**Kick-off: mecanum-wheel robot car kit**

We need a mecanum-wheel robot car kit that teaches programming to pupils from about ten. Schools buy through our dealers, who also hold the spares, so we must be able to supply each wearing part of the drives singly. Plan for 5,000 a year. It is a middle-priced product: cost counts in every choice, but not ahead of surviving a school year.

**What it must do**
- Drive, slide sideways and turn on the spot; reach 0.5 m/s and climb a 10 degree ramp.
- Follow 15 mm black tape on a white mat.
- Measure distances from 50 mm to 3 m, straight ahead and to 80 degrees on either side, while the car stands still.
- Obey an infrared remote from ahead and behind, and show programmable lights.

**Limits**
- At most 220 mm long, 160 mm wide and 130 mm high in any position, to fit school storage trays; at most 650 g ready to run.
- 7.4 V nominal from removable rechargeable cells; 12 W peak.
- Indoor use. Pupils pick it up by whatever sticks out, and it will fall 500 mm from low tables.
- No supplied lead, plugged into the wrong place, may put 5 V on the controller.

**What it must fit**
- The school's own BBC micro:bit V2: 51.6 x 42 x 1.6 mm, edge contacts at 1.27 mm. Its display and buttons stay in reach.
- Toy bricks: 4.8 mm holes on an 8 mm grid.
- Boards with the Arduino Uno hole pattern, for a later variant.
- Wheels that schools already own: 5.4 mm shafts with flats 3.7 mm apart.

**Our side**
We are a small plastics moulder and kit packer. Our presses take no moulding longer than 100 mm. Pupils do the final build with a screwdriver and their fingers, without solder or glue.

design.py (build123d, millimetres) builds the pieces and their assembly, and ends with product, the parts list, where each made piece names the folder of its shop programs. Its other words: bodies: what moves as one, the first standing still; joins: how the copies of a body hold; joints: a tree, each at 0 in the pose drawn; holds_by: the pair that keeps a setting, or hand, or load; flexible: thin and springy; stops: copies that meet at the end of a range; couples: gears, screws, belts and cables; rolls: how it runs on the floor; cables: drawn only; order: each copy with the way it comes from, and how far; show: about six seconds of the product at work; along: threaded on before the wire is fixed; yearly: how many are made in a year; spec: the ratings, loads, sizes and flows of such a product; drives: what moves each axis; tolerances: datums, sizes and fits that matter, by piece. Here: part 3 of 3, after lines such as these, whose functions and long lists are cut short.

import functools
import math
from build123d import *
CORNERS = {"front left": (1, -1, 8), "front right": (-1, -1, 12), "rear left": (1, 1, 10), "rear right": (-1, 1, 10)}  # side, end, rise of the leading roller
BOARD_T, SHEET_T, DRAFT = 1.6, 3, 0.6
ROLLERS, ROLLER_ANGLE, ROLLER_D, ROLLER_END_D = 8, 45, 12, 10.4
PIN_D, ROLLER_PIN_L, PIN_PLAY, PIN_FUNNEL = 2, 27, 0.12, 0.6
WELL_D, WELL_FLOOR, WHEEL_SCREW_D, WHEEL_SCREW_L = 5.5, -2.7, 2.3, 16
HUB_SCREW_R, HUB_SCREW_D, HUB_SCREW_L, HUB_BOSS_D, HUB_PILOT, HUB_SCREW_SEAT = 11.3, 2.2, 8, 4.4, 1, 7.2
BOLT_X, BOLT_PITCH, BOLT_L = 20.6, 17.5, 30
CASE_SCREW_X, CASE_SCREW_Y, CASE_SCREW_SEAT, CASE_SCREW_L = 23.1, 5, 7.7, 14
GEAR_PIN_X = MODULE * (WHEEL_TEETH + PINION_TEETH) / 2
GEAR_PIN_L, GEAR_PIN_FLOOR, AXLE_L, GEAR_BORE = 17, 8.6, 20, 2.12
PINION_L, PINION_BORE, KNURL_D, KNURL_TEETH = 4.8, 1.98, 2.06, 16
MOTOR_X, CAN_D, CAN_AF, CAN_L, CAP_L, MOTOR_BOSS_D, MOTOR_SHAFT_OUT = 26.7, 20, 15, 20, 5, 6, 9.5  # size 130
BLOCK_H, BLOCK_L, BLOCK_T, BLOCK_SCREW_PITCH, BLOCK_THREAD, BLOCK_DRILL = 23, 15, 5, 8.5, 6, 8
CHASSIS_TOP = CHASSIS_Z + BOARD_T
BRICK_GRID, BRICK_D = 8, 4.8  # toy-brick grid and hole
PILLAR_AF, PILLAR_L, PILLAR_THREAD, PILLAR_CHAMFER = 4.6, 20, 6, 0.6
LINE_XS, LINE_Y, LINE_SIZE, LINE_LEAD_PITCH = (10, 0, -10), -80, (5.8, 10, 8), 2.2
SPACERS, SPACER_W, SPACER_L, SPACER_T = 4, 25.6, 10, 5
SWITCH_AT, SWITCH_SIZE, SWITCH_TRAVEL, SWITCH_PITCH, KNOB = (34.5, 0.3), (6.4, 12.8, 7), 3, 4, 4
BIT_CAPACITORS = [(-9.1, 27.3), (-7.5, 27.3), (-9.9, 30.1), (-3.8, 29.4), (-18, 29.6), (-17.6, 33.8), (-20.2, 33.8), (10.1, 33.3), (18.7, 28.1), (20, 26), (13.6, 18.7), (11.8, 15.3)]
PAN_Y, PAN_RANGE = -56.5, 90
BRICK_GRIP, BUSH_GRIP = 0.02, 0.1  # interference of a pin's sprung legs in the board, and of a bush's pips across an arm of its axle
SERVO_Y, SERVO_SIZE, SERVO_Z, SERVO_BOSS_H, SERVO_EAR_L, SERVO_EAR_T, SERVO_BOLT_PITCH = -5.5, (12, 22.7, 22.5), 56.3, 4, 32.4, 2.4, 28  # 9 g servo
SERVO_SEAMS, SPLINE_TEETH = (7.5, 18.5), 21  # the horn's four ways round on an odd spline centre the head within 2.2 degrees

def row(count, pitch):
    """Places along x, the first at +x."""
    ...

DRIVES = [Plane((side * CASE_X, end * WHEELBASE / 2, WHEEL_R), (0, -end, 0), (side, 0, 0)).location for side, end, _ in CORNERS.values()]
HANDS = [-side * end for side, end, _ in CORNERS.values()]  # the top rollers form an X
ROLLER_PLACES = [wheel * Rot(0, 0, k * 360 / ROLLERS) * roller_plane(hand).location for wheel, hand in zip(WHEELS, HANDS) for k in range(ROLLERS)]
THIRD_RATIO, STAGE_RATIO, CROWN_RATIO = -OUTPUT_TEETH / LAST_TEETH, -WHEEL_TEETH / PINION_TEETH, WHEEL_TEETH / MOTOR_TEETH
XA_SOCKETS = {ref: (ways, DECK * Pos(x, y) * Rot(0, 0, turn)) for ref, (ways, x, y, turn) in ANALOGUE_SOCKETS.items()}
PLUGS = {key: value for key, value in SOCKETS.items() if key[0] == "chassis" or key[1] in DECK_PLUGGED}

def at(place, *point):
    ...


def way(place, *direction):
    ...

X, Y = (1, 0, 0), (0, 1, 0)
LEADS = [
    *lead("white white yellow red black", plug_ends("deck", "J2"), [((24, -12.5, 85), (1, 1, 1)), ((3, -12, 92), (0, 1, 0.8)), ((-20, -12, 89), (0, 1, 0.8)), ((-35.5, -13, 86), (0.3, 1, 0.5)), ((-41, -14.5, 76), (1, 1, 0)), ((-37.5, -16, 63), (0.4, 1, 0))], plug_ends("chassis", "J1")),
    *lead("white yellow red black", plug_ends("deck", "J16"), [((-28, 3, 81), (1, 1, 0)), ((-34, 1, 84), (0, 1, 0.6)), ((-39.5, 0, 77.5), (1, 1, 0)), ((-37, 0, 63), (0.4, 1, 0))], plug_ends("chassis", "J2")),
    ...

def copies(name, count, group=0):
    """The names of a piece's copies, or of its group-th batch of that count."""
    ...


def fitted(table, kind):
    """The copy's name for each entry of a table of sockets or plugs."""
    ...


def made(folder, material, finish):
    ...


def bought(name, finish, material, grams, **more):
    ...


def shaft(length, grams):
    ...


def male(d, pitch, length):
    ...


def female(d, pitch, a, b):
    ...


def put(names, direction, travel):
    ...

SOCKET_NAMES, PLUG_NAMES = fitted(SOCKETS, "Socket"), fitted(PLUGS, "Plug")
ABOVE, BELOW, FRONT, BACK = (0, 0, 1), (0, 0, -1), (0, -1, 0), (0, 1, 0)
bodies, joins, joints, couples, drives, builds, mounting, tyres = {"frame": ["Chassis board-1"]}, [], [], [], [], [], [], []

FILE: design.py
for i, (name, drive, hand) in enumerate(zip(CORNERS, DRIVES, HANDS)):
    one = lambda piece: f"{piece}-{i + 1}"
    hub = f"{'right' if hand > 0 else 'left'}-{HANDS[:i + 1].count(hand)}"
    out, inward, back = way(drive, 0, 0, 1), way(drive, 0, 0, -1), way(drive, 1, 0, 0)
    wheel, side = f"{name} wheel", out[0]
    pins, cores, treads = (copies(piece, ROLLERS, i) for piece in ("Roller pin", "Roller core", "Roller tread"))
    bodies[wheel] = [f"Outer hub {hub}", f"Inner hub {hub}", *map(one, ("Coupling", "Wheel screw", "Output gear", "Stub shaft", "Axle")), *copies("Hub screw", 4, i), *pins]
    joints.append({"name": wheel, "type": "hinge", "on": "frame", "moves": wheel, "at": at(drive, 0, 0, 0), "axis": X})
    driver, driving = wheel, one("Output gear")
    for part, members, x, axis, ratio in (("third gear", ["Third gear"], GEAR_PIN_X, X, THIRD_RATIO), ("second gear", ["Second gear"], 0, X, STAGE_RATIO), ("crown gear", ["Crown gear"], GEAR_PIN_X, X, STAGE_RATIO),
                                          ("rotor", ["Motor pinion", "Motor rotor"], MOTOR_X, back, side * CROWN_RATIO)):
        body = f"{name} {part}"
        bodies[body] = [*map(one, members)]
        joints.append({"name": body, "type": "hinge", "on": "frame", "moves": body, "at": at(drive, x, 0, 0), "axis": axis})
        couples.append({"follows": body, "drive": driver, "ratio": ratio, "between": [one(members[0]), driving]})
        driver, driving = body, one(members[0])
    drives.append({"joint": wheel, "by": [one("Motor can"), one("Motor rotor")], "rated": 0.027, "peak": 0.027, "speed": 1200})
    # The gears run in grease. The hardened axle takes the overhung wheel's bending but no working torque; the pinion sits on a knurl.
    joins += [[one("Motor pinion"), one("Motor rotor"), "press"], [one("Axle"), one("Output gear"), "press"], [one("Axle"), one("Stub shaft"), "press"], [one("Gear pin"), one("Inner case"), "press"],
              [one("Outer case"), one("Motor strap"), "snap"], [one("Inner case"), one("Motor strap"), "snap"], [one("Cable tie"), one("Motor can"), "tie"]]
    rolling = []
    for k, place in enumerate(ROLLER_PLACES[i * ROLLERS:(i + 1) * ROLLERS]):
        roller, along = f"{name} roller {k + 1}", way(place, 0, 0, -1)
        bodies[roller] = [cores[k], treads[k]]
        joints.append({"name": roller, "type": "hinge", "on": wheel, "moves": roller, "at": at(place, 0, 0, 0), "axis": along})
        joins += [[treads[k], cores[k], "overmould"], [pins[k], f"Outer hub {hub}", "press"]]
        builds.append({"group": roller, "steps": [{"put": [cores[k]]}, put(treads[k], along, 25), put(pins[k], along, 30)]})
        rolling.append(put(f"@{roller}", along, 35))
    tyres.append([wheel, *treads])
    builds += [
        {"group": f"{name} motor", "steps": [{"put": [*map(one, ("Motor can", "Motor cap", "Motor rotor")), *copies("Motor tag", 2, i)]}, put(one("Motor pinion"), way(drive, -1, 0, 0), 10)]},
        {"group": f"{name} gearmotor", "steps": [
            {"put": [one("Inner case")]}, *(put(one(piece), out, 35) for piece in ("Gear pin", "Stub shaft", "Axle", "Crown gear", "Second gear")), put(f"@{name} motor", out, 25),
            *(put(one(piece), out, 25) for piece in ("Third gear", "Output gear", "Outer case")), put(copies("Case screw", 2, i), out, 20), put(one("Motor strap"), back, 30), {"put": [one("Cable tie")], "in_place": "tied"}]},
        # The motor nuts are set with thread locker
        {"group": f"{name} drive", "steps": [{"put": [f"@{name} gearmotor"]}, put(copies("Motor bolt", 2, i), out, 35), put(one("Motor block"), inward, 15), put(copies("Motor nut", 2, i), inward, 15)]},
        {"group": wheel, "steps": [{"put": [f"Outer hub {hub}"]}, *rolling, put(f"Inner hub {hub}", inward, 25), put(copies("Hub screw", 4, i), inward, 20)]}]
    mounting += [put(one("Motor plate"), BELOW, 10), put(f"@{name} drive", BELOW, 30), put(copies("Block screw", 2, i), ABOVE, 15), put(one("Motor plug"), BELOW, 15),
                 put(one("Coupling"), out, 15), put(f"@{wheel}", out, 35), put(one("Wheel screw"), out, 35)]

RANGER_PARTS = ["Ranger board-1", *copies("Transducer", 2), *copies("Transducer mesh", 2), "Ranger crystal-1", *copies("Ranger chip", 3), "Ranger header-1", *copies("Ranger pin", 4), *copies("Transducer lead", 4)]
CONTROLLER_PARTS = ["Controller-1", *copies("Controller ring", 5), *copies("Controller LED", 25), *copies("Controller button", 3), "Controller USB socket-1", "Controller battery socket-1",
                    "Controller microphone-1", *copies("Controller capacitor", len(BIT_CAPACITORS))]
ON_CHASSIS = [*copies("Headlight", 2), *copies("Infrared receiver", 2), *copies("Trimmer", 3), *(n for key, n in SOCKET_NAMES.items() if key[0] == "chassis")]
ON_DECK = ["Edge socket-1", "Spare header-1", "Servo header-1", *(n for key, n in SOCKET_NAMES.items() if key[0] == "deck"), *fitted(XA_SOCKETS, "Analogue socket").values()]
bodies["head"] = ["Face plate-1", "Servo case-1", *copies("Servo bolt", 2), *copies("Servo nut", 2), *RANGER_PARTS, "Divider board-1", *copies("Ranger screw", 4), *copies("Ranger nut", 4)]
bodies["switch knob"] = ["Switch knob-1"]
joins += [[n, "Chassis board-1", "solder"] for n in (*ON_CHASSIS, *copies("Motor socket", 4), "Power switch-1", *copies("Cell contact", 4), *copies("Line sensor lead", 12))]
joins += [[n, "Deck board-1", "solder"] for n in ON_DECK]
joins += [["Divider board-1", "Ranger header-1", "solder"]]
# Plugs and the controller's edge are gripped by sprung contacts and pull out by hand
joins += [[PLUG_NAMES[key], SOCKET_NAMES[key], "press"] for key in PLUGS]
joins += [[plug, socket, "press"] for plug, socket in zip(copies("Motor plug", 4), copies("Motor socket", 4))]
joins += [["Servo plug-1", "Servo header-1", "press"], ["Controller-1", "Edge socket-1", "press"]]
joins += [[pin, other, "press"] for pin, bush in zip(copies("Brick pin", 2), copies("Brick bush", 2)) for other in ("Chassis board-1", bush)]
joins += [[name, "Cell holder-1", "rests"] for name in copies("Cell", 2)]

MOTOR, SERVO = "brushed DC motor size 130, knurled shaft, 6 V 9600 rpm", "9 g micro servo SG90, 5 V, 180 degrees"
RANGER_UNIT, CONTROLLER, LINE_SENSOR = "ultrasonic ranging module HC-SR04, 5 V 15 mA", "BBC micro:bit V2 controller, 3.3 V", "reflective infrared sensor with long leads"
HOLDER, SWITCH = "spring clip holder for two 18650 cells, solder pins", "slide switch SPDT 3 A"
GREEN, YELLOW, WHITE, BLACK = "#8fdc3a plastic", "#e2c737 plastic", "#ecece6 plastic", "#141416 plastic"

product = {
    "name": "Four-wheel mecanum teaching car with ultrasonic head",
    "yearly": 5000,
    "pieces": {
        "Chassis board": made("chassis_board", "FR4", "#17181c plastic"),  # the boards' finish is black solder mask
        "Deck board": made("deck_board", "FR4", "#17181c plastic"),
        "Divider board": made("divider_board", "FR4", "#17181c plastic"),
        "Pillar": bought(f"hexagon standoff M3 x {PILLAR_L}, female at both ends", "brass", "brass", 2.1,
                         threads=[female(3, 0.5, (0, 0, z), (0, 0, z + PILLAR_THREAD)) for z in (0, PILLAR_L - PILLAR_THREAD)]),
        "Motor block": {**made("motor_block", "aluminium 6063-T6", "#17181b anodised"),
                        "threads": [female(3, 0.5, (0, y, BLOCK_H / 2), (0, y, BLOCK_H / 2 - BLOCK_THREAD)) for y, _ in row(2, BLOCK_SCREW_PITCH)]},
        "Motor plate": made("motor_plate", "acrylic", BLACK),
        "Outer case": made("outer_case", "ABS", YELLOW),
        "Inner case": made("inner_case", "ABS", YELLOW),
        "Output gear": made("output_gear", "acetal (POM)", WHITE),
        "Stub shaft": made("stub_shaft", "acetal (POM)", WHITE),
        "Third gear": made("third_gear", "PA6", "#efe8d2 plastic"),
        "Second gear": made("second_gear", "acetal (POM)", WHITE),
        "Crown gear": made("crown_gear", "PA6", "#efe8d2 plastic"),
        "Motor pinion": made("motor_pinion", "acetal (POM)", WHITE),
        "Motor strap": {**made("motor_strap", "TPU", "clear"), "flexible": True},
        "Coupling": made("coupling", "PA6", "#dde2d8 plastic"),
        "Outer hub right": made("outer_hub_right", "ABS", GREEN),
        "Outer hub left": made("outer_hub_left", "ABS", GREEN),
        "Inner hub right": made("inner_hub_right", "ABS", GREEN),
        "Inner hub left": made("inner_hub_left", "ABS", GREEN),
        "Roller core": made("roller_core", "PP", "#f2f4f8 plastic"),
        "Roller tread": made("roller_tread", "TPE", "black rubber"),
        "Sensor spacer": made("sensor_spacer", "acrylic", "clear"),
        "Brick pin": made("brick_pin", "PA6", "#1450b4 plastic"),
        "Brick bush": made("brick_bush", "ABS", "#f0cc22 plastic"),
        "Horn plate": made("horn_plate", "acrylic", BLACK),
        "Face plate": made("face_plate", "acrylic", "#08080c plastic"),
        "Motor can": bought(MOTOR, "zinc steel", "steel", 9),
        "Motor cap": bought(MOTOR, BLACK, "PA6", 1),
        "Motor rotor": bought(MOTOR, "copper", "steel", 7),
        "Motor tag": bought(MOTOR, "brass", "brass", 0.013),
        "Cable tie": bought("cable tie 2.5 x 100", BLACK, "PA6", 0.2, flexible=True),
        "Servo case": bought(SERVO, "#1a1a1e plastic", "ABS", 8.2),
        "Servo output": bought(SERVO, WHITE, "acetal (POM)", 0.4),
        "Servo horn": bought(f"cross horn for a {SPLINE_TEETH}-tooth 4.8 spline", WHITE, "PA6", 0.3),
        "Ranger board": bought(RANGER_UNIT, "#14507a paint", "FR4", 2.6),
        "Transducer": bought(RANGER_UNIT, "aluminium", "aluminium", 2.1),
        "Transducer mesh": bought(RANGER_UNIT, "#2a2c32 plastic", "PA6", 0.05),
        "Ranger crystal": bought(RANGER_UNIT, "steel", "steel", 0.5),
        "Ranger chip": bought(RANGER_UNIT, BLACK, "epoxy", 0.15),
        "Ranger header": bought(RANGER_UNIT, BLACK, "brass", 0.3),
        "Ranger pin": bought(RANGER_UNIT, "steel", "brass", 0.01),
        "Transducer lead": bought(RANGER_UNIT, "steel", "brass", 0.03),
        "Controller": bought(CONTROLLER, "#101416 paint", "FR4", 7.5),
        "Controller ring": bought(CONTROLLER, "brass", "copper", 0.02),
        "Controller LED": bought(CONTROLLER, "#f4f0dc plastic", "epoxy", 0.002),
        "Controller button": bought(CONTROLLER, "#3a3c42 plastic", "PA6", 0.2),
        "Controller USB socket": bought(CONTROLLER, "steel", "steel", 0.3),
        "Controller battery socket": bought(CONTROLLER, "#e4e0d0 plastic", "PA6", 0.3),
        "Controller microphone": bought(CONTROLLER, "brass", "brass", 0.03),
        "Controller capacitor": bought(CONTROLLER, "#a8a294 plastic", "ceramic", 0.003),
        "Line sensor": bought(LINE_SENSOR, BLACK, "PC", 0.4),
        "Line sensor lead": bought(LINE_SENSOR, "steel", "copper", 0.06),
        "Headlight": bought("colour-cycling LED lamp 10 mm, diffused, 20 mA", "#dfe4f2 plastic", "epoxy", 1.1),
        "Infrared receiver": bought("infrared receiver 38 kHz", "#1c1e24 plastic", "epoxy", 0.4),
        "Trimmer": bought("trimmer 3362P 10k", "#1e5ac8 plastic", "PBT", 0.4),
        "Power switch": bought(SWITCH, "steel", "steel", 1.5),
        "Switch knob": bought(SWITCH, BLACK, "PA6", 0.2),
        "Cell holder": bought(HOLDER, "#1b1c20 plastic", "PA6", 15),
        "Cell contact": bought(HOLDER, "steel", "spring steel", 0.4, flexible=True),
        "Cell": {"bought": "CELL 18650", "finish": "#2f7be8 plastic", "grams": 45},
        **{f"Socket {n}-way": bought(f"board socket JST B{n}B-XH-A, 3 A", WHITE, "PA6", 0.11 * n) for n in (2, 3, 4, 5)},
        **{f"Analogue socket {n}-way": bought(f"board socket JST B{n:02d}B-XASK-1, 3 A", WHITE, "PA6", 0.13 * n) for n in (3, 4)},
        **{f"Plug {n}-way": bought(f"crimp plug JST XHP-{n}, 3 A", WHITE, "PA6", 0.1 * n) for n in (2, 3, 4, 5)},
        "Motor socket": bought("board socket JST B2B-PH-K, 2 A", WHITE, "PA6", 0.12),
        "Motor plug": bought("crimp plug JST PHR-2, 2 A", WHITE, "PA6", 0.1),
        "Spare header": bought("pin header 1 x 4, 2.54", "#f0d030 plastic", "brass", 0.25),
        "Servo header": bought("board socket JST B3B-PH-K, 2 A", WHITE, "PA6", 0.17),
        "Servo plug": bought("crimp plug JST PHR-3, 2 A", WHITE, "PA6", 0.14),
        "Edge socket": bought("card edge socket 40-way for micro:bit, with four board locks", "#24252b plastic", "PA6", 4),
        "Axle": shaft(AXLE_L, 0.49),
        "Gear pin": shaft(GEAR_PIN_L, 0.42),
        "Roller pin": shaft(ROLLER_PIN_L, 0.66),
        "Hub screw": {"bought": f"TAPPING {HUB_SCREW_D}x{HUB_SCREW_L}"},
        "Wheel screw": {"bought": f"TAPPING {WHEEL_SCREW_D}x{WHEEL_SCREW_L}", "finish": "blackened steel"},
        "Case screw": {"bought": f"TAPPING 2x{CASE_SCREW_L}"},
        "Spline screw": {"bought": "TAPPING 2x4"},
        "Motor bolt": {"bought": f"ISO7045 M3x{BOLT_L}"},
        "Motor nut": {"bought": "ISO4032 M3"},
        "Plate screw": {"bought": "ISO7045 M4x10"},
        "Plate washer": bought("flat washer M4, 9 x 0.8", "zinc steel", "steel", 0.31),
        "Plate nut": {"bought": "ISO4032 M4"},
        "Servo bolt": {"bought": "ISO7045 M2x8"},
        "Servo nut": {"bought": "ISO4032 M2"},
        "Pillar screw": bought("flat wafer head screw M3 x 6, locking patch", "zinc steel", "steel", 0.45, threads=male(3, 0.5, 6)),
        "Block screw": bought("flat wafer head screw M3 x 8, locking patch", "zinc steel", "steel", 0.55, threads=male(3, 0.5, 8)),
        "Horn screw": bought("flat head tapping screw M1.2 x 5", "zinc steel", "steel", 0.05, threads=male(1.2, -0.4, 5)),
        "Ranger screw": bought("pan head screw M1.4 x 10", "zinc steel", "steel", 0.13, threads=male(1.4, 0.3, 10)),
        "Ranger nut": bought("hexagon nut M1.4", "zinc steel", "steel", 0.06, threads=[female(1.4, 0.3, (0, 0, 0), (0, 0, 1.2))]),
    },
    # The pinion's bore stays under the knurl's crests, and the brick pin's legs, with their ring, stay over the board's hole
    "tolerances": {
        "Motor pinion": {"features": [{"at": [0, 0, PINION_L / 2], "d": PINION_BORE, "size": [-0.02, 0.05]}]},
        "Brick pin": {"features": [{"at": [(BRICK_D + BRICK_GRIP) / 2, 0, -0.75 * BOARD_T], "size": [-0.04, 0.04]}]}},
    "bodies": bodies,
    "joins": joins,
    "joints": [
        *joints,
        {"name": "pan", "type": "hinge", "on": "frame", "moves": "head", "at": [0, PAN_Y, SERVO_Z - SERVO_BOSS_H], "axis": ABOVE, "range": [-PAN_RANGE, PAN_RANGE]},
        {"name": "power switch", "type": "slide", "on": "frame", "moves": "switch knob", "at": [*SWITCH_AT, CHASSIS_TOP + SWITCH_SIZE[2]], "axis": Y, "range": [-SWITCH_TRAVEL, 0], "holds_by": ["Switch knob-1", "Power switch-1"]}],  # its detent is inside the switch
    "stops": [{"joint": "power switch", "at": end, "between": ["Switch knob-1", "Power switch-1"]} for end in (-SWITCH_TRAVEL, 0)],
    "couples": couples,
    "drives": [*drives, {"joint": "pan", "by": ["Servo case-1", "Servo output-1"], "rated": 0.05, "peak": 0.15, "speed": 600}],
    "rolls": {"along": FRONT, "wheels": tyres},
    # Rails and loads
    #   7.4 V from two cells in series, with a 3 A resettable fuse between them, through the slide switch (the stop); a transistor in the minus lead blocks reversed cells
    #   Deep-discharge protection: under 5.4 V the 5 V converter shuts down and the bridges sleep; from 6 V they start again by themselves
    #   Motors, on that rail: two DRV8848 bridges, pulsed to 6 V at most and limited to 0.23 A a motor (0.027 N m at the wheel); chassis J6 to J9, two wires each
    #   5 V, 2 A, stepped down on the chassis: motor controller, line sensors and comparator, receivers, pixels, headlights; chassis J5 to deck J9, two wires
    #   3.3 V, 0.3 A, stepped down on the deck and led through a Schottky diode, so that USB feeds nothing back: the micro:bit, through the edge socket
    #   That rail leaves the deck only by J2, the one five-way socket, and by the spare XA sockets J3, J4, J5 and J7, which take none of the car's XH plugs
    #   Motors and headlights: P19, P20, deck J16 to chassis J2.  Line sensors: P1, P2, P8, deck J2 to chassis J1.  Pixels: P13, deck J18 to chassis J3.  Receivers: P0, deck J13 to chassis J4
    #   P3, P4, P7 and P10 are shared with the display and go only to spare sockets; the line outputs have series resistors
    #   Servo, 5 V 0.65 A stalled: P14, its own lead to deck J20.  Ranger, 5 V 15 mA: P15, P16, four wires to deck J10, the echo brought down to 3.3 V on the divider board
    "cables": LEADS,
    "order": [
        *builds,
        {"group": "horn", "steps": [{"put": ["Horn plate-1"]}, put("Servo horn-1", ABOVE, 10), put(copies("Horn screw", 4), BELOW, 10)]},
        {"group": "head", "steps": [
            {"put": ["Face plate-1"]}, put(RANGER_PARTS, BACK, 20), put(copies("Ranger screw", 4), FRONT, 15), put(copies("Ranger nut", 4), BACK, 8),
            put(["Servo case-1", "Servo output-1"], ABOVE, 30), put(copies("Servo bolt", 2), ABOVE, 30), put(copies("Servo nut", 2), BELOW, 8), put("Divider board-1", ABOVE, 20)]},
        {"group": "deck", "steps": [{"put": ["Deck board-1"]}, put(ON_DECK, ABOVE, 15)]},
        {"put": ["Chassis board-1"]},
        put(ON_CHASSIS, ABOVE, 15), put(copies("Motor socket", 4), BELOW, 15), put(["Power switch-1", "Switch knob-1"], ABOVE, 15), put(["Cell holder-1", *copies("Cell contact", 4)], ABOVE, 15),
        *(put(spacer_name, BELOW, 10) for spacer_name in copies("Sensor spacer", SPACERS)),
        *(put([f"Line sensor-{k + 1}", *copies("Line sensor lead", 4, k)], BELOW, 30) for k in range(len(LINE_XS))),
        put(copies("Pillar", 4), ABOVE, 20), put(copies("Pillar screw", 4), BELOW, 15),
        *(put(pin, ABOVE, 15) for pin in copies("Brick pin", 2)), put(copies("Plate screw", 2), BELOW, 15), put(copies("Plate washer", 2), ABOVE, 15), put("@horn", ABOVE, 15),
        *(put(bush, ABOVE, 10) for bush in copies("Brick bush", 2)), put(copies("Plate washer", 2, 1), ABOVE, 10), put(copies("Plate nut", 2), ABOVE, 10),
        *mounting,
        put("@head", ABOVE, 20), put("Spline screw-1", BELOW, 35),
        put([n for key, n in PLUG_NAMES.items() if key[0] == "chassis"], ABOVE, 15),
        put("@deck", ABOVE, 20), put(copies("Pillar screw", 4, 1), ABOVE, 20),
        put(["Servo plug-1", *(n for key, n in PLUG_NAMES.items() if key[0] == "deck")], ABOVE, 15),
        put(CONTROLLER_PARTS, ABOVE, 15), put(copies("Cell", 2), ABOVE, 25)],
    "show": [
        {"move": {"roll": 150}, "seconds": 1.4},
        {"move": {"pan": 75}, "seconds": 0.7},
        {"move": {"pan": -75}, "seconds": 1.1},
        {"move": {"pan": 0}, "seconds": 0.7},
        {"light": True, "seconds": 0.5},
        {"move": {"roll": 0}, "seconds": 1.6}],
    "spec": {"grams": 580, "size": [142, 189, 114], "volts": 7.4, "watts": 12},
}
